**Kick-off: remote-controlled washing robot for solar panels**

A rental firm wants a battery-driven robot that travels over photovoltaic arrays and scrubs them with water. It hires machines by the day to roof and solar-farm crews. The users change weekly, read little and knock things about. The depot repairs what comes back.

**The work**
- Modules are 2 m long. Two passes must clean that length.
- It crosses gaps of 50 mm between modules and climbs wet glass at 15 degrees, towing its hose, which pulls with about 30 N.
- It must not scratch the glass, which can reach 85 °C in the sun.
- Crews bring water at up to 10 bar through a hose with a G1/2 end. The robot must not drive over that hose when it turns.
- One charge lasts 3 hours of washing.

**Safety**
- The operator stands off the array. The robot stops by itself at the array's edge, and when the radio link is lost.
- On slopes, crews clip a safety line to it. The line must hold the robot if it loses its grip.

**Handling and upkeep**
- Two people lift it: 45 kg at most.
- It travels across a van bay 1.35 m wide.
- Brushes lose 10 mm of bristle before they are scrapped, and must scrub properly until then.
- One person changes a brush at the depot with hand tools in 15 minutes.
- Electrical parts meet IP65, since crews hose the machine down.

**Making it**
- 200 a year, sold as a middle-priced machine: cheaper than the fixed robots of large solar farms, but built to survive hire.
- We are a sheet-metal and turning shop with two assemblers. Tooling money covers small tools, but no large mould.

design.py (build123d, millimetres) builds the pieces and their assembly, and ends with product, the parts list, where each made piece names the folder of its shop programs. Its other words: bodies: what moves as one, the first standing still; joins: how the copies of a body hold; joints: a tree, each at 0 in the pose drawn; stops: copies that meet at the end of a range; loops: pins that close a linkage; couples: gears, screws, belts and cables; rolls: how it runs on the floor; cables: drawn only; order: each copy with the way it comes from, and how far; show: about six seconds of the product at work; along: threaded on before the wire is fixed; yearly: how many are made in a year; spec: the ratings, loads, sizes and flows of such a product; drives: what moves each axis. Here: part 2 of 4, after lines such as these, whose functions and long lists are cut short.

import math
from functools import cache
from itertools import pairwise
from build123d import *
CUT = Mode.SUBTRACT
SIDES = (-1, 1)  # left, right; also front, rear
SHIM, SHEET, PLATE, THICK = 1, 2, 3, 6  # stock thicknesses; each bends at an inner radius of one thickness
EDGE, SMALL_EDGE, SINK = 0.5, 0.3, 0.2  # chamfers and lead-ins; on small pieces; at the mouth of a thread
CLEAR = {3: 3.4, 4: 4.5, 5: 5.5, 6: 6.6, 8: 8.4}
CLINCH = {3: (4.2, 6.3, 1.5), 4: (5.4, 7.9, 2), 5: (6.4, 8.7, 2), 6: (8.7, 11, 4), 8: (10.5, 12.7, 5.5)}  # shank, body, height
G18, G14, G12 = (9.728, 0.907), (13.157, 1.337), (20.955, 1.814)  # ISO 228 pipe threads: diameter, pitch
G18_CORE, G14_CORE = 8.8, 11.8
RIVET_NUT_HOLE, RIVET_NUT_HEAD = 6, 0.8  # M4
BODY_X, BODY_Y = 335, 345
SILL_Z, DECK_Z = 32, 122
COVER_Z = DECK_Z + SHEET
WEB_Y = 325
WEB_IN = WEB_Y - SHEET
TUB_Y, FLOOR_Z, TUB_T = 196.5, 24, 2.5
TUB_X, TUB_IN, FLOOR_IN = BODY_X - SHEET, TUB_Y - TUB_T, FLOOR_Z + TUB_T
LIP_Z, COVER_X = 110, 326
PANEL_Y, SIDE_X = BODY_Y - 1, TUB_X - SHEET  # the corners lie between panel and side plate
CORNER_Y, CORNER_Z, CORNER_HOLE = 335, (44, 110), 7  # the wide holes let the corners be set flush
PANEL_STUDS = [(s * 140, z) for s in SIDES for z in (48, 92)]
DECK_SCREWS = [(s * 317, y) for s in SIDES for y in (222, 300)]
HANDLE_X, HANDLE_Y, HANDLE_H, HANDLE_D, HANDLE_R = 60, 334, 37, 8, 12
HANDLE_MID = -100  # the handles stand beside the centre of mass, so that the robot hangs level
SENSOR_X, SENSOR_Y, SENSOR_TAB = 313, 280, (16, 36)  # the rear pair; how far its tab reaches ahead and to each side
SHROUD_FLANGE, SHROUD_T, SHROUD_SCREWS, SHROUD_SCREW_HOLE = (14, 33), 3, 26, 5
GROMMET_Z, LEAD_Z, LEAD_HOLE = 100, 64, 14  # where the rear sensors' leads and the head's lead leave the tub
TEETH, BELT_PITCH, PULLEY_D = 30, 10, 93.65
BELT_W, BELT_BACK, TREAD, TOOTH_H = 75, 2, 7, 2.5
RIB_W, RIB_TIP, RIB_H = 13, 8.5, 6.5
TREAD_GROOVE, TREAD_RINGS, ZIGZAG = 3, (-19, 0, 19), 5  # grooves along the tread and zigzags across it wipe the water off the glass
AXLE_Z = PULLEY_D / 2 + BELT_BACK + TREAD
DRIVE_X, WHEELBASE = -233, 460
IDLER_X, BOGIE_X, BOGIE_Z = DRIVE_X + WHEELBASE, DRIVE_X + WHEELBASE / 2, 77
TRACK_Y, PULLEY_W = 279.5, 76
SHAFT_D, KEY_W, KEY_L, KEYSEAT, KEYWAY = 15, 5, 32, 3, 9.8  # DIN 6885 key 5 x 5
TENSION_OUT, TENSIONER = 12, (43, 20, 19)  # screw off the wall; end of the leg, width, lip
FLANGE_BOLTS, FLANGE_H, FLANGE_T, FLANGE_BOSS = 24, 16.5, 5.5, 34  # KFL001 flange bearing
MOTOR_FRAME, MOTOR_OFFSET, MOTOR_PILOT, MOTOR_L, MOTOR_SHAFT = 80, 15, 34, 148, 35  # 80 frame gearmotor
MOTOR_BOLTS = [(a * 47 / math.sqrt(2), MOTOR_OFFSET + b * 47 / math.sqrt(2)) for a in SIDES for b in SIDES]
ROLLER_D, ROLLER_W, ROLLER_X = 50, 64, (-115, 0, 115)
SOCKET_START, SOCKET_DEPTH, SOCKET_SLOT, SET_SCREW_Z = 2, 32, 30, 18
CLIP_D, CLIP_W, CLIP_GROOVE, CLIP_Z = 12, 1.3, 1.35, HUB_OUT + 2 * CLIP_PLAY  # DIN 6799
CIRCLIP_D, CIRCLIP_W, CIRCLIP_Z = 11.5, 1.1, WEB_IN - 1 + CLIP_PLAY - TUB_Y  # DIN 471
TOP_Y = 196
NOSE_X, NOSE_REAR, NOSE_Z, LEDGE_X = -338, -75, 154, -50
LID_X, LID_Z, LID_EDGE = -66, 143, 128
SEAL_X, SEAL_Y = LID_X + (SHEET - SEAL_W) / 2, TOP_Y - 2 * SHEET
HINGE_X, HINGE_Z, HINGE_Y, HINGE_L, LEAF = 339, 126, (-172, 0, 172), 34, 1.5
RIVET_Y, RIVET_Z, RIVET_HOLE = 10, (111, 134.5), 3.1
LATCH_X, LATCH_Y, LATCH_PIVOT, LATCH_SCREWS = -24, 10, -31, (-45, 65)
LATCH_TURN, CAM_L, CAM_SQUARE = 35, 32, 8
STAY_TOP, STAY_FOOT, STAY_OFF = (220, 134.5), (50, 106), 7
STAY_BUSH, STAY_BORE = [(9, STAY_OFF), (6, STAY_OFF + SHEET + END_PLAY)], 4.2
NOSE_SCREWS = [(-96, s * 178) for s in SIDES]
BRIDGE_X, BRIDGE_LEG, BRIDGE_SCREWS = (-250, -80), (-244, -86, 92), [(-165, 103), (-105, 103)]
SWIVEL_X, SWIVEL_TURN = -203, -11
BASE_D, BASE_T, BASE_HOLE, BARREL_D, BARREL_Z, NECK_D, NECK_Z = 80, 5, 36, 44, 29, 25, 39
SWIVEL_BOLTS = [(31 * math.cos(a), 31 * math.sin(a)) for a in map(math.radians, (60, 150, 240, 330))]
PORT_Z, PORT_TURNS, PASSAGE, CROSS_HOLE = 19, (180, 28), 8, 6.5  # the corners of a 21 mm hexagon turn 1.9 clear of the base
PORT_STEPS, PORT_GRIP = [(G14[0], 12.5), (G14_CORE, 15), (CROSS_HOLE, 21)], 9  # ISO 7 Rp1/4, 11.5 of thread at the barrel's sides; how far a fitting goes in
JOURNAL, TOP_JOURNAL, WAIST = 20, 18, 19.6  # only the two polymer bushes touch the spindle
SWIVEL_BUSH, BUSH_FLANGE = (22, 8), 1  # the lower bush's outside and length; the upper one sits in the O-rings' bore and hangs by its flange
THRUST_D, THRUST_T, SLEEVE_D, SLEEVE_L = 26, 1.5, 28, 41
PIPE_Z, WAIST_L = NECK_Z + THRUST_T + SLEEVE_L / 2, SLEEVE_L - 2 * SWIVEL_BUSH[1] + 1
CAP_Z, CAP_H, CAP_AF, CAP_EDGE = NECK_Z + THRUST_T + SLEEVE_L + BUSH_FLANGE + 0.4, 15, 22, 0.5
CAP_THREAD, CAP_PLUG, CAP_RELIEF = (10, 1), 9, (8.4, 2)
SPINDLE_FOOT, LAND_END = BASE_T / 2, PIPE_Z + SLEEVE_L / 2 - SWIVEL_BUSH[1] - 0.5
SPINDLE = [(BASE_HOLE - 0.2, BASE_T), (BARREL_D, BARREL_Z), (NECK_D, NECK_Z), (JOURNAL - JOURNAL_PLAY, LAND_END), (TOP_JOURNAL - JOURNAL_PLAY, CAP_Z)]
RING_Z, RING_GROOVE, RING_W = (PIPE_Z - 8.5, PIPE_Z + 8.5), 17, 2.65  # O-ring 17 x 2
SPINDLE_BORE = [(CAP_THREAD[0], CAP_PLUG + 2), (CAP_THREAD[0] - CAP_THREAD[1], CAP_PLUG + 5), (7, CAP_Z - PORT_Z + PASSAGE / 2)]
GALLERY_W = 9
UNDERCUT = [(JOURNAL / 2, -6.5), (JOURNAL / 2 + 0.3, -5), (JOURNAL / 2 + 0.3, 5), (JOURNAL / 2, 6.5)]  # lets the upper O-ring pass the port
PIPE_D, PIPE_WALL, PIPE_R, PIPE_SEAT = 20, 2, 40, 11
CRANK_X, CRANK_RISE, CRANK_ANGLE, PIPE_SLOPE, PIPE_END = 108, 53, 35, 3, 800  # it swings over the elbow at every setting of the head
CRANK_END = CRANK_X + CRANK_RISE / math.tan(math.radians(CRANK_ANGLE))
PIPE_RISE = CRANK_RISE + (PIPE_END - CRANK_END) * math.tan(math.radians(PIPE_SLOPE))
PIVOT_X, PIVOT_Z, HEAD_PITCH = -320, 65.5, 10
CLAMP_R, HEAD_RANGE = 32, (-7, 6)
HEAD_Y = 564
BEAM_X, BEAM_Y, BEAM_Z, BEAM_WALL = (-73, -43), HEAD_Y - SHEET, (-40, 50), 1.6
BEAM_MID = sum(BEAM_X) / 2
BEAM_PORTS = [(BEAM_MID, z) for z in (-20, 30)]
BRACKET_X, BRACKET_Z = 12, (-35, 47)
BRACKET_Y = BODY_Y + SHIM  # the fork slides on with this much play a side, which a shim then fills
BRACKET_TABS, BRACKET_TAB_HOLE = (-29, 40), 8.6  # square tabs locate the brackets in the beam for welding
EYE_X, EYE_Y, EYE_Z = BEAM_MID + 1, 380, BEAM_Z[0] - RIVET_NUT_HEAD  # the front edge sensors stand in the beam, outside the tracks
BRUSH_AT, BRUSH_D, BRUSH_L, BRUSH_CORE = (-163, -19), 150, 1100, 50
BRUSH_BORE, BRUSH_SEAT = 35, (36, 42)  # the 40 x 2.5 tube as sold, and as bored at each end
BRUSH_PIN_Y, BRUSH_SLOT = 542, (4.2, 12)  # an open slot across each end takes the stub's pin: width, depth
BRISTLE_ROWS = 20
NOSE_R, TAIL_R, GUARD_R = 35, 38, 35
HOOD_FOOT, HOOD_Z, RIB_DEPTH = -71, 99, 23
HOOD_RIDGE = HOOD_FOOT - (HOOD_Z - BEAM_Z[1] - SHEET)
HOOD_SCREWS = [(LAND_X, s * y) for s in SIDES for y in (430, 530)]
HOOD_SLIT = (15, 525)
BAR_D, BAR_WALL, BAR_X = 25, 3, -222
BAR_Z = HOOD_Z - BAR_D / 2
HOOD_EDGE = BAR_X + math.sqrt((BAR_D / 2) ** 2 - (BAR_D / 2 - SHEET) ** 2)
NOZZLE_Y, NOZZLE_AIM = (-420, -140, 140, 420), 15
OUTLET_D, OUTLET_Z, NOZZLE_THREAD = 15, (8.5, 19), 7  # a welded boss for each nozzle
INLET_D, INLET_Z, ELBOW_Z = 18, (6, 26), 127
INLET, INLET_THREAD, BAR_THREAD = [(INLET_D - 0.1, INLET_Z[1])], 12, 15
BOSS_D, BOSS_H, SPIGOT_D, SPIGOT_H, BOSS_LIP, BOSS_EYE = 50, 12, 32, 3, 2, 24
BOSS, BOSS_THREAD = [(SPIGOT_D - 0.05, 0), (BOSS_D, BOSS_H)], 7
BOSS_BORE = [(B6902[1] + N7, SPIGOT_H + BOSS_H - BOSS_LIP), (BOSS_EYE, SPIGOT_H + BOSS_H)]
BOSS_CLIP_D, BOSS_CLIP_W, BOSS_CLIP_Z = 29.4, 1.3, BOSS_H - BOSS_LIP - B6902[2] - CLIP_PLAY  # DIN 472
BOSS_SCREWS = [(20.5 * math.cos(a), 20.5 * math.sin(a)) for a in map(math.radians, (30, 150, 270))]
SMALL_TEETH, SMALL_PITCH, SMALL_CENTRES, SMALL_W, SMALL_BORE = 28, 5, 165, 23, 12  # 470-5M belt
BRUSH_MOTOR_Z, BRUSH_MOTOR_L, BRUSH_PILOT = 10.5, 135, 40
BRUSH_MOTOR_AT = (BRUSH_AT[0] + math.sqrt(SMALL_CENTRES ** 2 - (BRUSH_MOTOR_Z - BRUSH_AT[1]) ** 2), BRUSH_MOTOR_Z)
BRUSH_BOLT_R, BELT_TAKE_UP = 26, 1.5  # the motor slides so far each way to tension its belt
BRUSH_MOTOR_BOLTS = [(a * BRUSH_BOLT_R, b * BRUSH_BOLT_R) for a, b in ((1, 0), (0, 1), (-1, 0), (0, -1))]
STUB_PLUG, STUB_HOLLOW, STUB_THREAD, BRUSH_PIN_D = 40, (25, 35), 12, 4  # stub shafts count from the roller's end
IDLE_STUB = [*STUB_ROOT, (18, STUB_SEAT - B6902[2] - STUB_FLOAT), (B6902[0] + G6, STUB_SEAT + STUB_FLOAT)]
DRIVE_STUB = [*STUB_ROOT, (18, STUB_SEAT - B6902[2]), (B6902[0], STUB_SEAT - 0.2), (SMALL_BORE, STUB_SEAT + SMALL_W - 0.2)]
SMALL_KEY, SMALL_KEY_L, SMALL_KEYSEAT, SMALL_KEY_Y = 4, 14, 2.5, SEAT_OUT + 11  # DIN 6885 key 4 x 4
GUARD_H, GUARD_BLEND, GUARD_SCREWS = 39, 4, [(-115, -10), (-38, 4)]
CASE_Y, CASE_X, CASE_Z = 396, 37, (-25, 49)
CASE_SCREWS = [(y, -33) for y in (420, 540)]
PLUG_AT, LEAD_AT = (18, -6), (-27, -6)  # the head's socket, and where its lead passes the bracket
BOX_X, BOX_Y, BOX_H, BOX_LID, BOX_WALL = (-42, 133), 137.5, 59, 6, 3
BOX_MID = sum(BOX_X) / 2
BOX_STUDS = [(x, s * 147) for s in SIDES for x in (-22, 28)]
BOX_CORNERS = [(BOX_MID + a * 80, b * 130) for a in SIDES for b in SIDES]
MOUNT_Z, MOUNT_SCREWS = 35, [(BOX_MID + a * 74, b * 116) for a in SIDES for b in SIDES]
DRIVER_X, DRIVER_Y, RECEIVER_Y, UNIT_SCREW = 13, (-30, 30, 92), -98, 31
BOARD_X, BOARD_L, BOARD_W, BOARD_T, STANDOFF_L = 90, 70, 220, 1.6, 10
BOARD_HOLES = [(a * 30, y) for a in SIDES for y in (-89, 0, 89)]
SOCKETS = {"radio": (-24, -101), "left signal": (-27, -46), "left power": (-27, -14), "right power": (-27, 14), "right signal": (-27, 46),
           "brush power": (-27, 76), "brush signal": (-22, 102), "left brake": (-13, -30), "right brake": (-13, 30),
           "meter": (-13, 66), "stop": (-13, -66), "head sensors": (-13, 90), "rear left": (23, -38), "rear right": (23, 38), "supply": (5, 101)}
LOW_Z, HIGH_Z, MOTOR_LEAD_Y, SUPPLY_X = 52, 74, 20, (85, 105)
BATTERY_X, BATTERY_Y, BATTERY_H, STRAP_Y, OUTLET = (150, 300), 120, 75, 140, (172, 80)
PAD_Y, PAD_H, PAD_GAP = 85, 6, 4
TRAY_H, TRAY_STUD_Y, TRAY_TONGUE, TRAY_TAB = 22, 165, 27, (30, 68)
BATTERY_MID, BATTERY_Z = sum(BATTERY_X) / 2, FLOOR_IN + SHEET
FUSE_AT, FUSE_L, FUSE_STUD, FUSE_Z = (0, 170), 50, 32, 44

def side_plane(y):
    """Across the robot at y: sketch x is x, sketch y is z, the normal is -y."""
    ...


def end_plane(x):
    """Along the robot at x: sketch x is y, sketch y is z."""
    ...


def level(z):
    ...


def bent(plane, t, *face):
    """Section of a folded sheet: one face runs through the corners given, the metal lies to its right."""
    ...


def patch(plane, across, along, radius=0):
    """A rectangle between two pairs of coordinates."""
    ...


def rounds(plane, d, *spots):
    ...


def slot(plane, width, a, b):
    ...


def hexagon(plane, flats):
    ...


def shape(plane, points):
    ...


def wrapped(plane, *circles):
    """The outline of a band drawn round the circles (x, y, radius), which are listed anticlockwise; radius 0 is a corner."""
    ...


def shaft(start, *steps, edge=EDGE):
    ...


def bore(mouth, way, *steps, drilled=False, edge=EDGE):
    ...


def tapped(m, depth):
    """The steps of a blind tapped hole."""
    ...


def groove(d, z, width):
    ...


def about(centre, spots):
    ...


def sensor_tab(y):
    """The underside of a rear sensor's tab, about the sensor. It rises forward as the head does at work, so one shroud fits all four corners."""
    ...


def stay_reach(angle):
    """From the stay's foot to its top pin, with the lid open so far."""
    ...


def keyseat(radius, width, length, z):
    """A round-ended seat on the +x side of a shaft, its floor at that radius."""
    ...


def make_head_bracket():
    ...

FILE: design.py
def make_cable_bracket():
    """The grommet on the head's lead is pushed up a notch, so that the lead stays with the chassis."""
    x, z = LEAD_AT
    with BuildPart() as bracket:
        add(make_head_bracket())
        extrude(rounds(Plane.XY, LEAD_HOLE, LEAD_AT), THICK, mode=CUT)
        extrude(slot(Plane.XY, LEAD_HOLE - 2, (x, z), (x, BRACKET_Z[0])), THICK, mode=CUT)
    return bracket.part


def make_mount_shim():
    """Drops on to the pivot bolt, which lines its hole up for the clamp bolt."""
    with BuildPart() as shim:
        extrude(patch(Plane.XY, (-10, 10), (-10, CLAMP_R + 16), 3), SHIM)
        extrude(slot(Plane.XY, CLEAR[8], (0, 0), (0, -20)), SHIM, mode=CUT)
        extrude(rounds(Plane.XY, CLEAR[8], (0, CLAMP_R)), SHIM, mode=CUT)
    return shim.part


def end_plate(outline):
    with BuildPart() as plate:
        extrude(outline, THICK)
        extrude(rounds(Plane.XY, SPIGOT_D, BRUSH_AT), THICK, mode=CUT)
        extrude(rounds(Plane.XY, CLEAR[4], *about(BRUSH_AT, BOSS_SCREWS)), THICK, mode=CUT)
        extrude(rounds(Plane.XY, CLEAR[8], *BEAM_PORTS), THICK, mode=CUT)
    return plate.part


def make_idle_plate():
    (front, rear), (low, high) = BEAM_X, BEAM_Z
    with BuildSketch() as outline:
        add(wrapped(Plane.XY, (*BRUSH_AT, NOSE_R), (rear, low, 0), (rear, high, 0), (front, high, 0)))
        add(patch(Plane.XY, (BRUSH_AT[0], rear), (low - NOSE_R, low)), mode=CUT)
        add(rounds(Plane.XY, 2 * NOSE_R, BRUSH_AT))
    return end_plate(outline.sketch)


def guard_outline(plane, inset=0):
    return wrapped(plane, (*BRUSH_AT, GUARD_R - inset), (*BRUSH_MOTOR_AT, GUARD_R - inset))


def make_drive_plate():
    with BuildPart() as plate:
        add(end_plate(wrapped(Plane.XY, (*BRUSH_AT, NOSE_R), (BEAM_X[1] - 6, BEAM_Z[0] + 8, 10), (*BRUSH_MOTOR_AT, TAIL_R), (BEAM_X[0] + 8, BEAM_Z[1] - 8, 10))))
        for width, reach, z in ((BRUSH_PILOT + 0.3, 0, 0), (THICK, BRUSH_BOLT_R, 0), (THICK, 0, BRUSH_BOLT_R), (THICK, 0, -BRUSH_BOLT_R)):  # the motor's slots
            extrude(slot(Plane.XY, width, *about(BRUSH_MOTOR_AT, [(s * (reach + BELT_TAKE_UP), z) for s in SIDES])), THICK, mode=CUT)
        extrude(rounds(Plane.XY, 4, *GUARD_SCREWS), THICK, mode=CUT)
    return plate.part


def make_belt_guard():
    with BuildPart() as guard:
        extrude(guard_outline(Plane.XY), -GUARD_H)
        fillet(guard.faces().sort_by(Axis.Z)[0].edges(), GUARD_BLEND)
        extrude(guard_outline(Plane.XY, SHEET), SHEET - GUARD_H, mode=CUT)
        fillet(guard.faces().filter_by(Plane.XY).sort_by(Axis.Z)[1].edges(), GUARD_BLEND - SHEET)
        extrude(rounds(Plane.XY, 18, BEAM_PORTS[1]), -8, mode=CUT)  # over the beam's bolt
        extrude(rounds(Plane.XY, 10, *GUARD_SCREWS), -GUARD_H)
        extrude(rounds(Plane.XY, CLEAR[4], *GUARD_SCREWS), -GUARD_H, mode=CUT)
    return guard.part


def make_bearing_boss():
    with BuildPart() as boss:
        revolve(shaft(-SPIGOT_H, *BOSS))
        revolve(bore(-SPIGOT_H, 1, *BOSS_BORE), mode=CUT)
        extrude(rounds(level(BOSS_CLIP_Z), BOSS_CLIP_D), -BOSS_CLIP_W, mode=CUT)
        for d, depth in tapped(4, BOSS_THREAD):
            extrude(rounds(Plane.XY, d, *BOSS_SCREWS), depth, mode=CUT)
    return boss.part


def stub(steps, screw):
    with BuildPart() as part:
        revolve(shaft(-STUB_PLUG, *steps))
        revolve(bore(-STUB_PLUG, 1, STUB_HOLLOW, drilled=True), mode=CUT)
        revolve(bore(steps[-1][1], -1, *tapped(screw, STUB_THREAD), drilled=True, edge=SINK), mode=CUT)
        extrude(rounds(Plane.YZ, BRUSH_PIN_D, (0, BRUSH_PIN_Y - BRUSH_L / 2)), BRUSH_BORE, both=True, mode=CUT)
    return part.part


def make_idle_stub():
    return stub(IDLE_STUB, 6)


def make_drive_stub():
    with BuildPart() as part:
        add(stub(DRIVE_STUB, 4))
        extrude(keyseat(SMALL_BORE / 2 - SMALL_KEYSEAT, SMALL_KEY, SMALL_KEY_L, SMALL_KEY_Y - BRUSH_L / 2), 4, mode=CUT)
    return part.part


def make_hood():
    foot = BEAM_Z[1] + SHEET
    with BuildPart() as hood:
        extrude(bent(Plane.XZ, SHEET, (HOOD_EDGE, HOOD_Z), (HOOD_RIDGE, HOOD_Z), (HOOD_FOOT, foot), (BEAM_X[1] - 1, foot)), HEAD_Y, both=True)
        extrude(rounds(level(foot), CLEAR[5], *HOOD_SCREWS), -SHEET, mode=CUT)
        extrude(rounds(level(HOOD_Z), INLET_D + 2, (BAR_X, 0)), -SHEET, mode=CUT)
        with BuildSketch(Plane.XZ, mode=Mode.PRIVATE) as slit:
            with Locations(Location((HOOD_FOOT, foot))):
                Polygon((1.2, 1), (1.2, -3), (-3, -3), (-3.7, -2), (-0.15, 1.55), align=None)
        for s in SIDES:  # two slits ease the fold at the foot
            extrude(slit.sketch.moved(Location((0, s * sum(HOOD_SLIT) / 2, 0))), (HOOD_SLIT[1] - HOOD_SLIT[0]) / 2, both=True, mode=CUT)
    return hood.part


def make_hood_rib():
    """Its fork is clamped between beam and end plate, and lifts out once the bolts are slack."""
    (front, rear), (low, high) = BEAM_X, BEAM_Z
    under, edge, lean = HOOD_Z - SHEET, HOOD_Z - RIB_DEPTH, math.tan(math.radians(22.5))
    ridge, inner = HOOD_RIDGE - SHEET * lean, HOOD_RIDGE - RIB_DEPTH * lean
    with BuildPart() as rib:
        with BuildSketch() as outline:
            Polygon((BAR_X, under), (BAR_X, edge), (inner, edge), (front, edge - (front - inner)), (front, low), (rear, low), (rear, high),
                    (ridge + under - high, high), (ridge, under), align=None)
            add(slot(Plane.XY, CLEAR[8], BEAM_PORTS[1], (BEAM_MID, low)), mode=CUT)
            fillet(outline.vertices().sort_by_distance((ridge, under))[0], SHEET)
            add(rounds(Plane.XY, BAR_D, (BAR_X, BAR_Z)), mode=CUT)
        extrude(amount=SHEET)
    return rib.part


def nozzle_seat(y, radius):
    way = Vector(-math.sin(math.radians(NOZZLE_AIM)), 0, -math.cos(math.radians(NOZZLE_AIM)))
    return Plane(Vector(0, y, 0) + way * radius, (0, 1, 0), way)


def make_spray_bar():
    with BuildPart() as bar:
        extrude(rounds(Plane.XZ, BAR_D), HEAD_Y, both=True)
        extrude(rounds(Plane.XZ, BAR_D - 2 * BAR_WALL), HEAD_Y, both=True, mode=CUT)
        for s in SIDES:
            extrude(rounds(side_plane(s * HEAD_Y), G12[0]), s * BAR_THREAD, mode=CUT)
        extrude(rounds(level(2), INLET_D), BAR_D, mode=CUT)
        for y in NOZZLE_Y:
            extrude(rounds(nozzle_seat(y, 0), OUTLET_D), BAR_D, mode=CUT)
    return bar.part


def make_nozzle_boss():
    low, high = OUTLET_Z
    with BuildPart() as boss:
        revolve(shaft(low, (OUTLET_D - 0.1, high), edge=SMALL_EDGE))
        revolve(bore(high, -1, (G18[0], high - low), edge=SINK), mode=CUT)
    return boss.part


def make_inlet_socket():
    low, high = INLET_Z
    with BuildPart() as socket:
        revolve(shaft(low, *INLET, edge=SMALL_EDGE))
        revolve(bore(high, -1, (G14[0], INLET_THREAD), (G14_CORE, high - low), edge=SINK), mode=CUT)
    return socket.part


def make_motor_cover():
    (low, high), bend, front, foot = CASE_Z, 2 * SHEET, BEAM_X[1], BEAM_X[1] + RIVET_NUT_HEAD + SHEET
    with BuildPart() as cover:
        extrude(bent(side_plane(HEAD_Y - 0.5), SHEET, (front + 1, high), (CASE_X, high), (CASE_X, low), (foot, low), (foot, BEAM_Z[0])), HEAD_Y - 0.5 - CASE_Y - bend)
        extrude(bent(level(low + bend), SHEET, (CASE_X, CASE_Y + 20), (CASE_X, CASE_Y), (front + 1, CASE_Y)), high - low - 2 * bend)
        for z in (high, low + SHEET):
            extrude(patch(level(z), (foot + SHEET, CASE_X - bend), (CASE_Y, CASE_Y + 20)), -SHEET)
        extrude(rounds(side_plane(CASE_Y), 20.5, PLUG_AT), -SHEET, mode=CUT)
        extrude(rounds(end_plane(foot), CLEAR[4], *CASE_SCREWS), -SHEET, mode=CUT)
    return cover.part


# Water

def port(turn, radius):
    way = Vector(1, 0, 0).rotate(Axis.Z, turn)
    return Plane(way * radius + Vector(0, 0, PORT_Z), Vector(0, 0, 1).cross(way), way)


def make_swivel_base():
    with BuildPart() as base:
        extrude(rounds(Plane.XY, BASE_D), BASE_T)
        extrude(rounds(Plane.XY, BASE_HOLE), BASE_T, mode=CUT)
        extrude(rounds(Plane.XY, CLEAR[6], *SWIVEL_BOLTS), BASE_T, mode=CUT)
    return base.part


def make_swivel_spindle():
    """One piece from the ports to the cap; its foot is welded into the base from below."""
    with BuildPart() as spindle:
        revolve(shaft(SPINDLE_FOOT, *SPINDLE))
        revolve(groove(WAIST, PIPE_Z - WAIST_L / 2, WAIST_L), mode=CUT)
        for z in RING_Z:
            revolve(groove(RING_GROOVE, z - RING_W / 2, RING_W), mode=CUT)
        revolve(groove(RING_GROOVE, PIPE_Z - GALLERY_W / 2, GALLERY_W), mode=CUT)
        revolve(bore(CAP_Z, -1, *SPINDLE_BORE, drilled=True, edge=SINK), mode=CUT)
        extrude(rounds(Plane.YZ, CROSS_HOLE, (0, PIPE_Z)), JOURNAL, mode=CUT)
        for turn in PORT_TURNS:  # Rp1/4 ports
            for d, depth in PORT_STEPS:
                extrude(rounds(port(turn, BARREL_D / 2), d), -depth, mode=CUT)
    return spindle.part


def make_swivel_cap():
    relief, relief_w = CAP_RELIEF
    with BuildPart() as cap:
        revolve(shaft(-CAP_PLUG, (CAP_THREAD[0], 3)))
        extrude(hexagon(Plane.XY, CAP_AF), CAP_H)
        revolve(shape(Plane.XZ, [(CAP_AF / 2 - CAP_EDGE + a, CAP_H - b) for a, b in ((0, 0), (3, 0), (3, 3))]), mode=CUT)
        revolve(groove(relief, -relief_w, relief_w), mode=CUT)
    return cap.part


def make_swivel_sleeve():
    """Both bushes' seats and the O-rings' bore are bored in line from below, after the pipe is welded on."""
    with BuildPart() as sleeve:
        revolve(shaft(-SLEEVE_L / 2, (SLEEVE_D, SLEEVE_L / 2)))
        revolve(bore(-SLEEVE_L / 2, 1, SWIVEL_BUSH, edge=SMALL_EDGE), mode=CUT)
        for mouth, way in ((SWIVEL_BUSH[1] - SLEEVE_L / 2, 1), (SLEEVE_L / 2, -1)):
            revolve(bore(mouth, way, (JOURNAL, SLEEVE_L / 2), edge=SMALL_EDGE), mode=CUT)
        revolve(shape(Plane.XZ, UNDERCUT), mode=CUT)
        extrude(rounds(end_plane(PIPE_SEAT), PIPE_D), SLEEVE_D, mode=CUT)
        extrude(rounds(Plane.YZ, PASSAGE), SLEEVE_D, mode=CUT)
    return sleeve.part


def make_thrust_washer():
    with BuildPart() as part:
        extrude(rounds(Plane.XY, THRUST_D), THRUST_T)
        extrude(rounds(Plane.XY, JOURNAL + 0.3), THRUST_T, mode=CUT)
    return part.part


def make_swing_pipe():
    with BuildPart() as pipe:
        with BuildLine(Plane.XZ) as path:
            FilletPolyline((PIPE_SEAT, 0), (CRANK_X, 0), (CRANK_END, CRANK_RISE), (PIPE_END, PIPE_RISE), radius=PIPE_R)
        with BuildSketch(end_plane(PIPE_SEAT)):
            Circle(PIPE_D / 2)
            Circle(PIPE_D / 2 - PIPE_WALL, mode=CUT)
        sweep(path=path.line)
    return pipe.part



def make_battery_tray():
    """Two walls and four tabs locate the pack; two tongues are bolted to the floor."""
    half, end = (BATTERY_X[1] - BATTERY_X[0]) / 2 + 0.5, BATTERY_Y + 0.5
    with BuildPart() as tray:
        extrude(bent(Plane.XZ, SHEET, (-half, TRAY_H), (-half, SHEET), (half, SHEET), (half, TRAY_H)), end - 2 * SHEET, both=True)
        for x in (-TRAY_TAB[1], TRAY_TAB[0]):
            extrude(bent(end_plane(x), SHEET, (-end, TRAY_H), (-end, SHEET), (end, SHEET), (end, TRAY_H)), TRAY_TAB[1] - TRAY_TAB[0])
        extrude(patch(Plane.XY, (-TRAY_TONGUE, TRAY_TONGUE), (-TRAY_STUD_Y - 8, TRAY_STUD_Y + 8), 5), SHEET)
        extrude(rounds(Plane.XY, CLEAR[5], *[(0, s * y) for s in SIDES for y in (STRAP_Y, TRAY_STUD_Y)]), SHEET, mode=CUT)
        extrude(patch(Plane.XY, (-55, 55), (-100, 100), 10), SHEET, mode=CUT)
    return tray.part


def make_battery_strap():
    leg, foot, top = BATTERY_Y + 0.5 + SHEET, STRAP_Y + 12, BATTERY_H + PAD_GAP + SHEET
    with BuildPart() as strap:
        extrude(bent(Plane.YZ, SHEET, (-foot, SHEET), (-leg, SHEET), (-leg, top), (leg, top), (leg, SHEET), (foot, SHEET)), 20, both=True)
        extrude(rounds(Plane.XY, CLEAR[6], *[(0, s * STRAP_Y) for s in SIDES]), SHEET, mode=CUT)
    return strap.part


def make_battery_pad():
    with BuildPart() as pad:
        extrude(patch(Plane.XY, (-18, 18), (-30, 30), 3), PAD_H)
    return pad.part


def make_mounting_plate():
    with BuildPart() as plate:
        extrude(patch(Plane.XY, (BOX_MID - 80, BOX_MID + 80), (-122, 122), 5), PLATE)
        for s in SIDES:
            extrude(patch(Plane.XY, (BOARD_X - 21, BOARD_X + 21), (s * 10, s * 100), 6), PLATE, mode=CUT)
        extrude(rounds(Plane.XY, CLEAR[4], *MOUNT_SCREWS), PLATE, mode=CUT)
        extrude(rounds(Plane.XY, 4.2, *about((BOARD_X, 0), BOARD_HOLES)), PLATE, mode=CUT)
        extrude(rounds(Plane.XY, 3, *UNIT_SCREWS), PLATE, mode=CUT)
    return plate.part


def make_controller_board():
    with BuildPart() as board:
        extrude(patch(Plane.XY, (-BOARD_L / 2, BOARD_L / 2), (-BOARD_W / 2, BOARD_W / 2)), BOARD_T)
        extrude(rounds(Plane.XY, 3.2, *BOARD_HOLES), BOARD_T, mode=CUT)
    return board.part


# Standard parts

HEADS = {"ISO4762": {3: (5.5, 3, 2.5), 4: (7, 4, 3), 5: (8.5, 5, 4), 6: (10, 6, 5), 8: (13, 8, 6)},  # across, high, key
         "ISO7380": {3: (5.7, 1.65, 2), 4: (7.6, 2.2, 2.5), 5: (9.5, 2.75, 3), 6: (10.5, 3.3, 4), 8: (14, 4.4, 5)},
         "ISO4017": {5: (8, 3.5, 0), 6: (10, 4, 0), 8: (13, 5.3, 0)}}


@cache
def screw(kind, m, length):
    across, high, key = HEADS[kind][m]
    with BuildPart() as part:
        revolve(shape(Plane.XZ, [(0, -length), (0.38 * m, -length), (m / 2, 0.12 * m - length), (m / 2, 0), (0, 0)]))
        if kind == "ISO4017":
            extrude(hexagon(Plane.XY, across), high)
        else:
            rim, crown = (0.9 * high, 0.45 * across) if kind == "ISO4762" else (0.25 * high, 0.32 * across)
            revolve(shape(Plane.XZ, [(0, 0), (across / 2, 0), (across / 2, rim), (crown, high), (0, high)]))
            extrude(hexagon(level(high), key), -0.55 * high, mode=CUT)
    return part.part


@cache
def ring(inside, outside, high):
    """Washers, spacers, studs and pins."""
    with BuildPart() as part:
        extrude(rounds(Plane.XY, outside), high)
        if inside:
            extrude(rounds(Plane.XY, inside), high, mode=CUT)
    return part.part


@cache
def nut(m, flats, high, collar=0):
    with BuildPart() as part:
        extrude(hexagon(Plane.XY, flats), high)
        if collar:
            extrude(rounds(level(high), 0.92 * flats), collar)
        extrude(rounds(Plane.XY, m), high + collar, mode=CUT)
    return part.part


@cache
def spool(inside, start, *steps):
    """Round bought parts of plain steps (diameter, where the step ends)."""
    with BuildPart() as part:
        for z, (d, end) in zip([start, *(z for _, z in steps)], steps):
            extrude(rounds(level(z), d), end - z)
        if inside:
            extrude(rounds(level(start), inside), steps[-1][1] - start, mode=CUT)
    return part.part


def flanged_nut():
    """M6, with a nylon insert."""
    with BuildPart() as part:
        add(ring(6, 14.2, 1.1))
        add(nut(6, 10, 6, 2))
    return part.part


def clinch_nut(m, knurl=0):
    shank, body, high = CLINCH[m]
    return spool(m, -0.9, (shank + knurl, 0), (body, high))


def ball_row(size, play=0):
    """Section of a deep groove bearing's balls, which tie its two rings together"""
    return rounds(Plane.XZ, 3 + play, (size[3] / 2 + 0.8, size[2] / 2))


def inner_ring(size):
    with BuildPart() as part:
        add(ring(size[0], size[3], size[2]))
        revolve(ball_row(size, 0.1), mode=CUT)
    return part.part


def outer_ring(size):
    with BuildPart() as part:
        add(ring(size[3] + 0.4, size[1], size[2]))
        revolve(ball_row(size))
    return part.part


def key(width, length):
    with BuildPart() as part:
        extrude(keyseat(0, width, length, 0), width)
    return part.part


def e_clip():
    with BuildPart() as clip:
        add(ring(CLIP_D, 23, CLIP_W))
        extrude(shape(Plane.XY, [(-5.2, 0), (5.2, 0), (5.2, 4), (7, 12), (-7, 12), (-5.2, 4)]), CLIP_W, mode=CUT)
    return clip.part


def circlip():
    with BuildPart() as clip:
        extrude(rounds(Plane.XY, 14.2, (0, -0.35)), 1)
        extrude(patch(Plane.XY, (-4, 4), (4, 8.8), 1.6), 1)
        extrude(rounds(Plane.XY, CIRCLIP_D), 1, mode=CUT)
        extrude(rounds(Plane.XY, 1.7, (-2.3, 7.1), (2.3, 7.1)), 1, mode=CUT)
        extrude(patch(Plane.XY, (-0.5, 0.5), (0, 9)), 1, mode=CUT)
    return clip.part


def bore_circlip():
    thick = BOSS_CLIP_W - 0.1
    with BuildPart() as clip:
        extrude(rounds(Plane.XY, BOSS_CLIP_D), thick)
        extrude(rounds(Plane.XY, 24.6, (0, 0.5)), thick, mode=CUT)
        extrude(rounds(Plane.XY, 4.8, (-3.6, 11.6), (3.6, 11.6)), thick)
        extrude(rounds(Plane.XY, 2, (-3.6, 11.6), (3.6, 11.6)), thick, mode=CUT)
        extrude(patch(Plane.XY, (-1.5, 1.5), (0, 16)), thick, mode=CUT)
    return clip.part


def rivet(d, grip):
    head = [(0.875 * d, 0), (0.7 * d, 0.36 * d), (0.3 * d, 0.57 * d), (0, 0.6 * d)]
    with BuildPart() as part:
        revolve(shape(Plane.XZ, [(d / 2, 0), *head, *[(r, -grip - z) for r, z in head[::-1]], (d / 2, -grip)]))
    return part.part


def o_ring(inside, cord):
    with BuildPart() as part:
        Torus((inside + cord) / 2, cord / 2)
    return part.part


def gland(m):
    flats, cap, high = {12: (15, 16.7, 22), 16: (19, 21.2, 25)}[m]
    with BuildPart() as part:
        revolve(shape(Plane.XZ, [(0, -8), (m / 2, -8), (m / 2, 5.5), (cap / 2, 5.5), (cap / 2, high - 6), (m / 2, high), (0, high)]))
        extrude(hexagon(Plane.XY, flats), 3.5)
        extrude(rounds(level(-8), 0.6 * m), high + 8, mode=CUT)
    return part.part


# Bought units

def track_belt():
    """Lies along x about the middle of its loop; y is up."""
    r, half = PULLEY_D / 2, WHEELBASE / 2
    count = round(WHEELBASE / BELT_PITCH)
    run = [Location((k * BELT_PITCH - half, r)) for k in range(count)]
    run += [Location((half, 0), -360 * k / TEETH) * Location((0, r)) for k in range(TEETH // 2)]
    run += [Location((0, 0), 180) * at for at in run]
    rib = [(r + 0.5, -RIB_W / 2), (r + 0.5, RIB_W / 2), (r, RIB_W / 2), (r - RIB_H, RIB_TIP / 2), (r - RIB_H, -RIB_TIP / 2), (r, -RIB_W / 2)]
    zigzag = [(ZIGZAG * (-1) ** k, z) for k, z in enumerate((-BELT_W / 2 - 0.5, *TREAD_RINGS, BELT_W / 2 + 0.5))]
    with BuildPart() as belt:
        with BuildSketch():
            SlotCenterToCenter(WHEELBASE, 2 * AXLE_Z)
            SlotCenterToCenter(WHEELBASE, PULLEY_D, mode=CUT)
            with Locations(*run):
                Polygon((-1.75, -TOOTH_H), (1.75, -TOOTH_H), (2.85, 0.5), (-2.85, 0.5), align=None)
        extrude(amount=BELT_W / 2, both=True)
        with BuildSketch(*[Plane(at * Location((BELT_PITCH / 2, BELT_BACK + TREAD)) * Plane.XZ.location) for at in run[::2]]):
            Polygon(*[(x + TREAD_GROOVE / 2, z) for x, z in zigzag], *[(x - TREAD_GROOVE / 2, z) for x, z in zigzag[::-1]], align=None)
        extrude(amount=TREAD_GROOVE, both=True, mode=CUT)
        with BuildSketch(*[level(z) for z in TREAD_RINGS]):
            SlotCenterToCenter(WHEELBASE, 2 * AXLE_Z + 2)
            SlotCenterToCenter(WHEELBASE, 2 * (AXLE_Z - TREAD_GROOVE) + 1, mode=CUT)
        extrude(amount=TREAD_GROOVE / 2, both=True, mode=CUT)
        with BuildLine() as path:
            add(slot(Plane.XY, PULLEY_D, (-half, 0), (half, 0)).edges())
        sweep(shape(Plane.YZ, rib), path.line)
    return belt.part


def gearmotor_case():
    half = MOTOR_FRAME / 2
    with BuildPart() as case:
        extrude(patch(Plane.XY, (-half, half), (MOTOR_OFFSET - half, MOTOR_OFFSET + half), 6), -48)
        extrude(rounds(level(-48), MOTOR_FRAME - 2, (0, MOTOR_OFFSET)), -64)  # motor
        extrude(rounds(level(-112), 70, (0, MOTOR_OFFSET)), 112 - MOTOR_L)  # brake and Hall board
        extrude(rounds(Plane.XY, MOTOR_PILOT), PLATE)
        extrude(rounds(level(PLATE), SHAFT_D + 0.1), -25, mode=CUT)
        extrude(rounds(Plane.XY, 5, *MOTOR_BOLTS), -14, mode=CUT)
    return case.part


def motor_shaft(start, steps, key_width, key_length, key_z, screw_hole=0):
    d, end = steps[-1]
    with BuildPart() as part:
        add(spool(0, start, *steps))
        extrude(keyseat(d / 2 - 1, key_width, key_length, key_z), 1 + 0.38 * key_width)
        if screw_hole:
            extrude(rounds(level(end), screw_hole), -12, mode=CUT)
    return part.part


def flange_bearing():
    with BuildPart() as housing:
        extrude(wrapped(Plane.XY, (FLANGE_BOLTS, 0, 7.5), (0, 0, 19), (-FLANGE_BOLTS, 0, 7.5), (0, 0, 19)), FLANGE_T)
        extrude(rounds(Plane.XY, FLANGE_BOSS), 11.5)
        extrude(rounds(Plane.XY, 18.1), 11.5, mode=CUT)
        extrude(rounds(Plane.XY, 7, (-FLANGE_BOLTS, 0), (FLANGE_BOLTS, 0)), FLANGE_T, mode=CUT)
    return housing.part


def brush_roller():
    """Spiral rows of bristles in a sleeve on an aluminium tube; a drive slot lies between two rows at each end."""
    core, tip, step = BRUSH_CORE / 2, BRUSH_D / 2, 360 / BRISTLE_ROWS
    twist, (width, depth) = 4 * step * BRUSH_L / (2 * BRUSH_PIN_Y), BRUSH_SLOT
    corners = [Vector(r, 0).rotate(Axis.Z, k * step + step / 2 - twist / 2 + a) for k in range(BRISTLE_ROWS) for r, a in ((core, -3), (tip, -5.5), (tip, 5.5), (core, 3))]
    with BuildPart() as roller:
        add(Solid.extrude_linear_with_rotation(shape(level(-BRUSH_L / 2), corners).face(), (0, 0, 0), (0, 0, BRUSH_L), twist))
        extrude(rounds(Plane.XY, BRUSH_BORE), BRUSH_L, both=True, mode=CUT)
        for s in SIDES:
            revolve(bore(s * BRUSH_L / 2, -s, BRUSH_SEAT), mode=CUT)
            extrude(slot(Plane.YZ, width, (0, s * (BRUSH_L / 2 - depth + width / 2)), (0, s * BRUSH_L / 2)), core + 2, both=True, mode=CUT)
    return roller.part


SMALL_D = SMALL_TEETH * SMALL_PITCH / math.pi - 1.14  # HTD 5M, over the teeth


def small_pulley():
    with BuildPart() as pulley:
        add(spool(SMALL_BORE, 0, (19, 3), (SMALL_D + 7, 4.5), (SMALL_D, SMALL_W - 1.5), (SMALL_D + 7, SMALL_W)))
        with BuildSketch(level(4.5)):
            with PolarLocations(SMALL_D / 2 - 0.55, SMALL_TEETH):
                Circle(1.6)
        extrude(amount=SMALL_W - 6, mode=CUT)
        extrude(patch(Plane.XY, (0, SMALL_BORE / 2 + 1.8), (-SMALL_KEY / 2, SMALL_KEY / 2)), SMALL_W, mode=CUT)
    return pulley.part


def brush_belt():
    with BuildPart() as belt:
        extrude(slot(Plane.XY, SMALL_D + 3.6, BRUSH_AT, BRUSH_MOTOR_AT), 7.5, both=True)
        extrude(slot(Plane.XY, SMALL_D, BRUSH_AT, BRUSH_MOTOR_AT), 7.5, both=True, mode=CUT)
    return belt.part


def brush_motor_case():
    with BuildPart() as case:
        add(spool(0, -BRUSH_MOTOR_L, (62, -60), (60, 0), (BRUSH_PILOT, 3)))
        extrude(rounds(level(3), 17.1), -23, mode=CUT)
        extrude(rounds(Plane.XY, 5, *BRUSH_MOTOR_BOLTS), -10, mode=CUT)
    return case.part


def hinge_leaf(moving):
    """About the pin, which lies along y."""
    face, third = BODY_X - HINGE_X, HINGE_L / 6
    way = 1 if moving else -1
    with BuildPart() as leaf:
        extrude(patch(end_plane(face), (-HINGE_L / 2, HINGE_L / 2), (way * 3.8, 13 if moving else -20), 1.5), LEAF)
        for a, b in [(-third, third)] if moving else [(-HINGE_L / 2, -third - 0.2), (third + 0.2, HINGE_L / 2)]:
            extrude(rounds(side_plane(b), 7), b - a)
            extrude(patch(side_plane(b), (face, face + 2.5), (0, way * 4.5)), b - a)
        extrude(rounds(Plane.XZ, 3.1 if moving else 3), HINGE_L / 2, both=True, mode=CUT if moving else Mode.ADD)
        extrude(rounds(end_plane(face), RIVET_HOLE if moving else CLEAR[3], *[(s * RIVET_Y, RIVET_Z[moving] - HINGE_Z) for s in SIDES]), LEAF, mode=CUT)
    return leaf.part

def latch_case():
    """About its spindle, on the lid's top face."""
    middle, ends = LATCH_Y - LATCH_PIVOT, [(0, y - LATCH_PIVOT) for y in LATCH_SCREWS]
    with BuildPart() as case:
        extrude(patch(Plane.XY, (-14, 14), (middle - 61, middle + 61), 9), 5)
        chamfer(case.faces().sort_by(Axis.Z)[-1].edges(), 1)
        extrude(patch(Plane.XY, (-10.8, 10.8), (middle - 49.8, middle + 49.8), 3), -18)
        extrude(patch(level(5), (-8, 8), (8, 66), 2), -10, mode=CUT)  # the handle's bed
        extrude(rounds(level(5), 17, (0, 80)), 2)  # push button and lock
        extrude(rounds(level(5), 8.1), -23, mode=CUT)
        extrude(rounds(Plane.XY, 4, *ends), 4.5, mode=CUT)
    return case.part


def latch_handle():
    cam = DECK_Z - LID_Z
    with BuildPart() as handle:
        add(spool(0, cam, (14, -18.2), (8, 5.2), (15, 12)))
        extrude(patch(level(cam), (-CAM_SQUARE / 2, CAM_SQUARE / 2), (-CAM_SQUARE / 2, CAM_SQUARE / 2), 0.6), 0.2 - PLATE)
        extrude(patch(Plane((0, 0, 7), (1, 0, 0), (0, -math.sin(0.35), math.cos(0.35))), (-7, 7), (0, 62), 2), 5)
        extrude(rounds(level(cam - PLATE), 5), 12, mode=CUT)
    return handle.part


def push_fitting():
    with BuildPart() as fitting:
        add(spool(PASSAGE, -PORT_GRIP, (G14[0], 1.5), (18.6, 23), (15, 24), (20, 27)))  # thread, body round collet and seal, release ring
        extrude(hexagon(level(1.5), 19), 9)
        extrude(rounds(Plane.XY, PASSAGE), 11, mode=CUT)
        extrude(rounds(level(27), 12), -20, mode=CUT)
    return fitting.part


def elbow():
    high = ELBOW_Z - BAR_Z - INLET_Z[1]
    with BuildPart() as part:
        with BuildSketch(Plane.XZ) as knee:
            add(patch(Plane.XY, (-8, 14), (high - 8, high + 8)))
            fillet(knee.vertices().sort_by_distance((-8, high + 8))[0], 5)
        extrude(amount=8, both=True)
        add(spool(0, -9, (G14[0], 1), (15.8, high)))
        extrude(hexagon(end_plane(14).shift_origin((14, 0, high)), 19), 20)
        extrude(rounds(end_plane(34), 20, (0, high)), 8)
        extrude(rounds(level(-9), PASSAGE), high + 12, mode=CUT)
        extrude(rounds(Plane.YZ, PASSAGE, (0, high)), 42, mode=CUT)
        extrude(rounds(end_plane(42), 12, (0, high)), -16, mode=CUT)
    return part.part


VALVE_STEM, VALVE_LEVER = 27, 24  # along the valve; the lever's underside above its axis


def valve_body():
    with BuildPart() as valve:
        add(spool(0, -PORT_GRIP, (G14[0], 2), (17, 14), (21, 36), (16, 42), (18, 50)))
        extrude(hexagon(level(2), 18), 9)
        extrude(rounds(Plane.XZ, 13, (0, VALVE_STEM)), -(VALVE_LEVER - 4))
        extrude(rounds(level(50), PASSAGE), -50 - PORT_GRIP, mode=CUT)
        extrude(rounds(side_plane(-6), 10.1, (0, VALVE_STEM)), -VALVE_LEVER - 6, mode=CUT)
    return valve.part


def valve_lever():
    """About its stem; shut, across the valve."""
    with BuildPart() as lever:
        extrude(rounds(level(-6), 10), VALVE_LEVER + 6)
        extrude(rounds(Plane.XZ, 7), 6, both=True, mode=CUT)
        extrude(slot(level(VALVE_LEVER), 12, (0, 0), (0, 40)), 2)
        extrude(slot(level(VALVE_LEVER - 1), 16, (0, 42), (0, 78)), 5)
    return lever.part


def battery_meter():
    """A rounded bezel, and the window of the bar display sunk in its face."""
    with BuildPart() as meter:
        add(spool(0, -38, (28, 0), (36, 4)))
        fillet(meter.faces().sort_by(Axis.Z)[-1].edges(), 2)
        extrude(rounds(level(4), 30), -0.5, mode=CUT)
        extrude(patch(level(4), (-4, 4), (-11, 11), 1), -1, mode=CUT)
    return meter.part


def hose_coupling():
    with BuildPart() as coupling:
        revolve(shape(Plane.XZ, [(0, -21), (12.5, -21), (12.5, 34), (10.5, 39), (0, 39)]))
        for a, b in ((-21, -8), (-5, 13), (16, 33)):  # three hexagons with their corners turned off
            extrude(hexagon(level(a), 27), b - a)
            revolve(shape(Plane.XZ, [(13, a), (17, a), (17, b), (13, b), (14.8, b - 2), (14.8, a + 2)]), mode=CUT)
        for d, z, depth in ((12, -21, 60), (PIPE_D, -21, 21), (G12[0] - 2.3, 39, -14)):
            extrude(rounds(level(z), d), depth, mode=CUT)
    return coupling.part


def bar_plug():
    with BuildPart() as plug:
        add(spool(0, -12, (G12[0], 0), (27, 5)))
        extrude(hexagon(level(5), 10), -7, mode=CUT)
    return plug.part


def nozzle():
    with BuildPart() as part:
        add(spool(0, -NOZZLE_THREAD, (G18[0], 1), (9, 13)))
        extrude(hexagon(level(1), 12), 6)
        extrude(rounds(level(-NOZZLE_THREAD), 4), NOZZLE_THREAD + 9, mode=CUT)
        extrude(rounds(Plane.XY, 1.1), 13, mode=CUT)
        extrude(patch(level(13), (-5, 5), (-0.6, 0.6)), -2, mode=CUT)
    return part.part


def aerial():
    with BuildPart() as part:
        add(spool(0, -12, (6, 0), (11, 6), (8, 24)))
        with Locations((0, 0, 24)):
            Sphere(4.5)
        with Locations(Plane((0, 0, 24), z_dir=(68, 23, 22))):
            Cone(3.6, 3, 76, align=(Align.CENTER, Align.CENTER, Align.MIN))
    return part.part


def isolator():
    with BuildPart() as switch:
        add(spool(0, -42, (32, -SHEET), (22, 8)))
        extrude(patch(level(8), (-10, 10), (-2, 2), 1.5), 28)  # key
        extrude(rounds(end_plane(10), 6, (-7, -34), (7, -34)), 12)  # terminals
    return switch.part


def control_box():
    front, rear = BOX_X
    with BuildPart() as box:
        extrude(patch(level(FLOOR_IN), BOX_X, (-BOX_Y, BOX_Y), 6), BOX_H)
        extrude(patch(level(FLOOR_IN + BOX_WALL), (front + BOX_WALL, rear - BOX_WALL), (BOX_WALL - BOX_Y, BOX_Y - BOX_WALL), 3), BOX_H, mode=CUT)
        extrude(rounds(level(FLOOR_IN), 12, *BOX_CORNERS), BOX_H)
        extrude(rounds(level(FLOOR_IN), 10, *MOUNT_SCREWS), MOUNT_Z - FLOOR_IN)
        extrude(patch(level(FLOOR_IN), (BOX_STUDS[0][0] - 10, BOX_STUDS[1][0] + 10), (BOX_STUDS[0][1] - 8, BOX_STUDS[-1][1] + 8), 4), BOX_WALL)
        extrude(rounds(level(FLOOR_IN), CLEAR[5], *BOX_STUDS), BOX_WALL, mode=CUT)
        extrude(rounds(level(FLOOR_IN + BOX_H), 4, *BOX_CORNERS), -12, mode=CUT)
        extrude(rounds(level(MOUNT_Z), 4, *MOUNT_SCREWS), -6.5, mode=CUT)
        for m, at in GLANDS:
            extrude(rounds(Plane(at), m), -BOX_WALL, mode=CUT)
    return box.part


def control_box_lid():
    with BuildPart() as lid:
        extrude(patch(Plane.XY, BOX_X, (-BOX_Y, BOX_Y), 6), BOX_LID)
        extrude(patch(Plane.XY, (BOX_X[0] + 14, BOX_X[1] - 14), (BOX_WALL - BOX_Y, BOX_Y - BOX_WALL), 3), BOX_LID - 2, mode=CUT)
        extrude(rounds(Plane.XY, CLEAR[4], *BOX_CORNERS), BOX_LID, mode=CUT)
    return lid.part


def module(width, high):
    """A cased driver or receiver on a base with two lugs."""
    with BuildPart() as part:
        extrude(patch(Plane.XY, (-35, 35), (-width / 2, width / 2), 2), 3)
        extrude(patch(Plane.XY, (-27, 27), (-width / 2, width / 2), 2), high)
        extrude(rounds(Plane.XY, CLEAR[3], (-UNIT_SCREW, 0), (UNIT_SCREW, 0)), 3, mode=CUT)
    return part.part


def battery():
    half = (BATTERY_X[1] - BATTERY_X[0]) / 2
    with BuildPart() as pack:
        extrude(patch(Plane.XY, (-half, half), (-BATTERY_Y, BATTERY_Y)), BATTERY_H)
        fillet(pack.edges(), 5)
        extrude(rounds(side_plane(BATTERY_Y), 18, (OUTLET[0] - BATTERY_MID, OUTLET[1] - BATTERY_Z)), 8, mode=CUT)
    return pack.part


def battery_plug():
    with BuildPart() as plug:
        add(spool(0, -8, (18.08, 0), (26, 14), (18, 26)))
        extrude(rounds(level(-8), 5.2, (-4, 0), (4, 0)), 34, mode=CUT)
    return plug.part


def fuse_holder():
    with BuildPart() as holder:
        extrude(patch(Plane.XY, (-FUSE_L / 2, FUSE_L / 2), (-12, 12), 3), 24)
        extrude(slot(Plane.XY, 14, (-FUSE_STUD, 0), (FUSE_STUD, 0)), 3)
        extrude(rounds(Plane.XY, CLEAR[5], (-FUSE_STUD, 0), (FUSE_STUD, 0)), 3, mode=CUT)
    return holder.part


def brush_socket():
    with BuildPart() as socket:
        add(spool(0, -18, (20, 0), (26, 3), (16, 9)))
    return socket.part


def brush_plug():
    with BuildPart() as plug:
        add(spool(0, 3.2, (20, 11), (15, 22)))
        extrude(rounds(side_plane(0), 12, (0, 14)), -19)
        extrude(rounds(level(3.2), 16), 5.8, mode=CUT)
    return plug.part


# Places

def seat(x, y, z, way=(0, 0, 1), across=None):
    """A place whose z axis points that way."""
    return Plane((x, y, z), across or ((0, 1, 0) if abs(way[0]) == 1 else (1, 0, 0)), way).location


def outward(s, x, y, z, way=1):
    """At y on side s, z pointing outward (or inward) and y up."""
    return seat(x, s * y, z, (0, s * way, 0), (-s * way, 0, 0))


def keyed(s, x, y, z):
    """As outward, with the key (+x) up."""
    return seat(x, s * y, z, (0, s, 0), (0, 0, 1))


def upright(y):
    """For a flat piece drawn in the side view: its top face toward -y, its underside at y."""
    return side_plane(y).location


DOWN = (0, 0, -1)
HEAD = Location((PIVOT_X, 0, PIVOT_Z), (0, HEAD_PITCH, 0))
SWIVEL = Location((SWIVEL_X, 0, NOSE_Z))
SWING = SWIVEL * Location((0, 0, PIPE_Z), SWIVEL_TURN)
BAR = HEAD * Location((BAR_X, 0, BAR_Z))
VALVE = SWIVEL * port(PORT_TURNS[1], BARREL_D / 2).location
PLUG = HEAD * seat(PLUG_AT[0], CASE_Y, PLUG_AT[1], (0, -1, 0), (0, 0, 1))
LATCH = Location((LATCH_X, LATCH_PIVOT, LID_Z))
TURNED = LATCH * Location((0, 0, 0), -LATCH_TURN)
HALF_TURN = Location((0, 0, 0), 180)
TENSION_Y = [s * y for s in SIDES for y in (TUB_IN - TENSION_OUT, WEB_Y + TENSION_OUT)]
MOUNT_SPOTS = [(-PIVOT_X, z) for z in (PIVOT_Z, PIVOT_Z + CLAMP_R)]
CORNER_SPOTS = [*[(CORNER_Y, z) for z in CORNER_Z], (TENSION_Y[-1], AXLE_Z)]
STAY_ENDS = [(s, x, z) for s in SIDES for x, z in (STAY_FOOT, STAY_TOP)]
STAY_Y = TUB_IN - (STAY_OFF + STAY_BUSH[1][1]) / 2
RIVETS_Y = [y + s * RIVET_Y for y in HINGE_Y for s in SIDES]
FUSE_STUDS = about(FUSE_AT, [(-FUSE_STUD, 0), (FUSE_STUD, 0)])
STRAP_SCREWS = [(BATTERY_MID, s * STRAP_Y) for s in SIDES]
TRAY_STUDS = [(BATTERY_MID, s * TRAY_STUD_Y) for s in SIDES]
FLOOR_STUDS = BOX_STUDS + FUSE_STUDS + TRAY_STUDS
UNIT_SCREWS = [(DRIVER_X + s * UNIT_SCREW, y) for y in (*DRIVER_Y, RECEIVER_Y) for s in SIDES]
MOTOR_ENTRY = (-MOTOR_LEAD_Y, MOTOR_LEAD_Y, DRIVER_Y[2] - 10)
GLANDS = [*[(16, seat(BOX_X[0], y, LOW_Z, (-1, 0, 0))) for y in MOTOR_ENTRY],
          (12, seat(BOX_X[0], RECEIVER_Y - 10, LOW_Z, (-1, 0, 0))),
          *[(12, seat(BOX_X[0], SOCKETS[n][1], HIGH_Z, (-1, 0, 0))) for n in ("left brake", "right brake", "meter", "stop")],
          *[(12, seat(BOARD_X + SOCKETS["rear left"][0], s * BOX_Y, HIGH_Z, (0, s, 0))) for s in SIDES],
          *[(12, seat(x, BOX_Y, LOW_Z, (0, 1, 0))) for x in SUPPLY_X]]
ROLLERS = [(s, BOGIE_X + x) for s in SIDES for x in ROLLER_X]
CORNERS = [(e, s * CORNER_Y, z) for s in SIDES for e in SIDES for z in CORNER_Z]
EYES = [(EYE_X, s * EYE_Y) for s in SIDES]
EYE_NUTS = [(x, y + e * SHROUD_SCREWS) for x, y in EYES for e in SIDES]
SHROUDS = [*[HEAD * Location((x, y, EYE_Z)) for x, y in EYES], *[sensor_tab(s * SENSOR_Y).location for s in SIDES]]
BRACKET_SEATS = [(s * (BRACKET_Y + THICK / 2), z) for s in SIDES for z in BRACKET_TABS]
FLANGE_BACK = WEB_IN - FLANGE_T - PLATE
HEAD_BOLTS = [(s, z) for s in SIDES for _, z in MOUNT_SPOTS]
HANDLE_FEET = [(x, s * HANDLE_Y) for s in SIDES for x in (HANDLE_MID - HANDLE_X, HANDLE_MID + HANDLE_X)]
SMALL_AXES = (BRUSH_AT, BRUSH_MOTOR_AT)
STAY_SLOPE = stay_reach(0).normalized()
WASHER_8, WASHER_4 = 2, 1  # thickness of the large washers


def on_head(s, spot, y, way=1):
    return HEAD * outward(s, spot[0], y, spot[1], way)


def head_keyed(s, spot, y):
    return HEAD * keyed(s, spot[0], y, spot[1])


# Where each piece's copies stand: left before right, front before rear
AT = {
    "Tub": [Location()], "Front panel": [HALF_TURN], "Rear panel": [Location()], "Left side plate": [Location()], "Right side plate": [Location()],
    "Left corner": [HALF_TURN, Location()], "Right corner": [HALF_TURN, Location()],
    "Left track cover": [Location()], "Right track cover": [Location()], "Front cover": [Location()], "Swivel bridge": [Location()], "Lid": [Location()],
    "Handle": [Location((HANDLE_MID, s * HANDLE_Y, COVER_Z + 1)) for s in SIDES],
    "Ferrule": [seat(x, y, COVER_Z) for x, y in HANDLE_FEET],
    "Handle screw": [seat(x, y, DECK_Z - SHEET, DOWN) for x, y in HANDLE_FEET],
    "Panel stud": [seat(e * BODY_X, y, z, (-e, 0, 0)) for e in SIDES for y, z in PANEL_STUDS],
    "Panel nut": [seat(e * (TUB_X - TUB_T), y, z, (-e, 0, 0)) for e in SIDES for y, z in PANEL_STUDS],
    "Corner screw": [seat(e * BODY_X, y, z, (e, 0, 0)) for e, y, z in CORNERS],
    "Corner nut": [seat(e * (SIDE_X - SHEET), y, z, (-e, 0, 0)) for e, y, z in CORNERS],
    "Deck screw": [seat(x, s * y, COVER_Z) for x, y in DECK_SCREWS for s in SIDES],
    "Deck nut": [seat(x, s * y, DECK_Z - SHEET, DOWN) for x, y in DECK_SCREWS for s in SIDES],
    "Mount nut": [outward(s, -e * PIVOT_X, BODY_Y - SHEET, z, -1) for e in SIDES for s, z in HEAD_BOLTS],
    "Blanking screw": [outward(s, -PIVOT_X, BODY_Y, z) for s, z in HEAD_BOLTS],
    "Bridge nut": [outward(s, x, TUB_Y, z) for s in SIDES for x, z in BRIDGE_SCREWS],
    "Bridge screw": [outward(s, x, TUB_IN - PLATE, z, -1) for s in SIDES for x, z in BRIDGE_SCREWS],
    "Cover screw": [seat(x, y, NOSE_Z) for x, y in NOSE_SCREWS],
    "Front seal": [Location((SEAL_X, 0, COVER_Z))], "Rear seal": [Location((COVER_X, 0, DECK_Z))],
    "Side seal": [Location(((SEAL_X + COVER_X) / 2, s * SEAL_Y, COVER_Z), s * 90) for s in SIDES],
    "Hinge leaf": [Location((HINGE_X, y, HINGE_Z)) for y in HINGE_Y], "Hinge flap": [Location((HINGE_X, y, HINGE_Z)) for y in HINGE_Y],
    "Hinge rivet": [seat(BODY_X + LEAF, y, RIVET_Z[1], (1, 0, 0)) for y in RIVETS_Y],
    "Hinge screw": [seat(BODY_X + LEAF, y, RIVET_Z[0], (1, 0, 0)) for y in RIVETS_Y], "Hinge nut": [seat(TUB_X, y, RIVET_Z[0], (-1, 0, 0)) for y in RIVETS_Y],
    "Latch case": [LATCH], "Latch handle": [TURNED], "Latch cam": [TURNED * Location((0, 0, DECK_Z - PLATE - LID_Z))],
    "Latch screw": [seat(LATCH_X, y, LID_Z - SHEET, DOWN) for y in LATCH_SCREWS],
    "Cam washer": [seat(LATCH_X, LATCH_PIVOT, DECK_Z - PLATE, DOWN)], "Cam screw": [seat(LATCH_X, LATCH_PIVOT, DECK_Z - PLATE - 1.2, DOWN)],
    "Lid stay": [seat(STAY_TOP[0], s * STAY_Y - SHEET / 2, STAY_TOP[1], (0, 1, 0), (-STAY_SLOPE.X, 0, -STAY_SLOPE.Y)) for s in SIDES],
    "Stay bush": [outward(s, x, TUB_IN, z, -1) for s, x, z in STAY_ENDS],
    "Stay washer": [outward(s, x, TUB_IN - STAY_BUSH[1][1], z, -1) for s, x, z in STAY_ENDS],
    "Stay nut": [outward(s, x, TUB_IN - STAY_BUSH[1][1] - 0.8, z, -1) for s, x, z in STAY_ENDS],
    "Stay screw": [outward(s, x, y, z) for s in SIDES for (x, z), y in ((STAY_FOOT, TUB_Y), (STAY_TOP, TOP_Y))],

    "Track gearmotor": [outward(s, DRIVE_X, TUB_IN, AXLE_Z) for s in SIDES],
    "Track gearmotor shaft": [keyed(s, DRIVE_X, TUB_IN, AXLE_Z) for s in SIDES],
    "Gearmotor screw": [outward(s, x, TUB_Y, z) for s in SIDES for x, z in about((DRIVE_X, AXLE_Z), MOTOR_BOLTS)],
    "Drive shaft": [keyed(s, DRIVE_X, TUB_Y, AXLE_Z) for s in SIDES],
    "Set screw": [seat(DRIVE_X, s * (TUB_Y + SET_SCREW_Z), AXLE_Z - SHAFT_D / 2 - 6, DOWN) for s in SIDES],
    "Drive key": [keyed(s, DRIVE_X, TRACK_Y, AXLE_Z + SHAFT_D / 2 - KEYSEAT) for s in SIDES],
    "Drive pulley": [keyed(s, DRIVE_X, TRACK_Y, AXLE_Z) for s in SIDES],
    "Pulley clip": [outward(s, DRIVE_X, TUB_Y + CLIP_Z, AXLE_Z) for s in SIDES],
    "Flange bearing": [outward(s, DRIVE_X, WEB_IN, AXLE_Z, -1) for s in SIDES],
    "Flange bearing ring": [outward(s, DRIVE_X, WEB_IN - 1, AXLE_Z, -1) for s in SIDES],
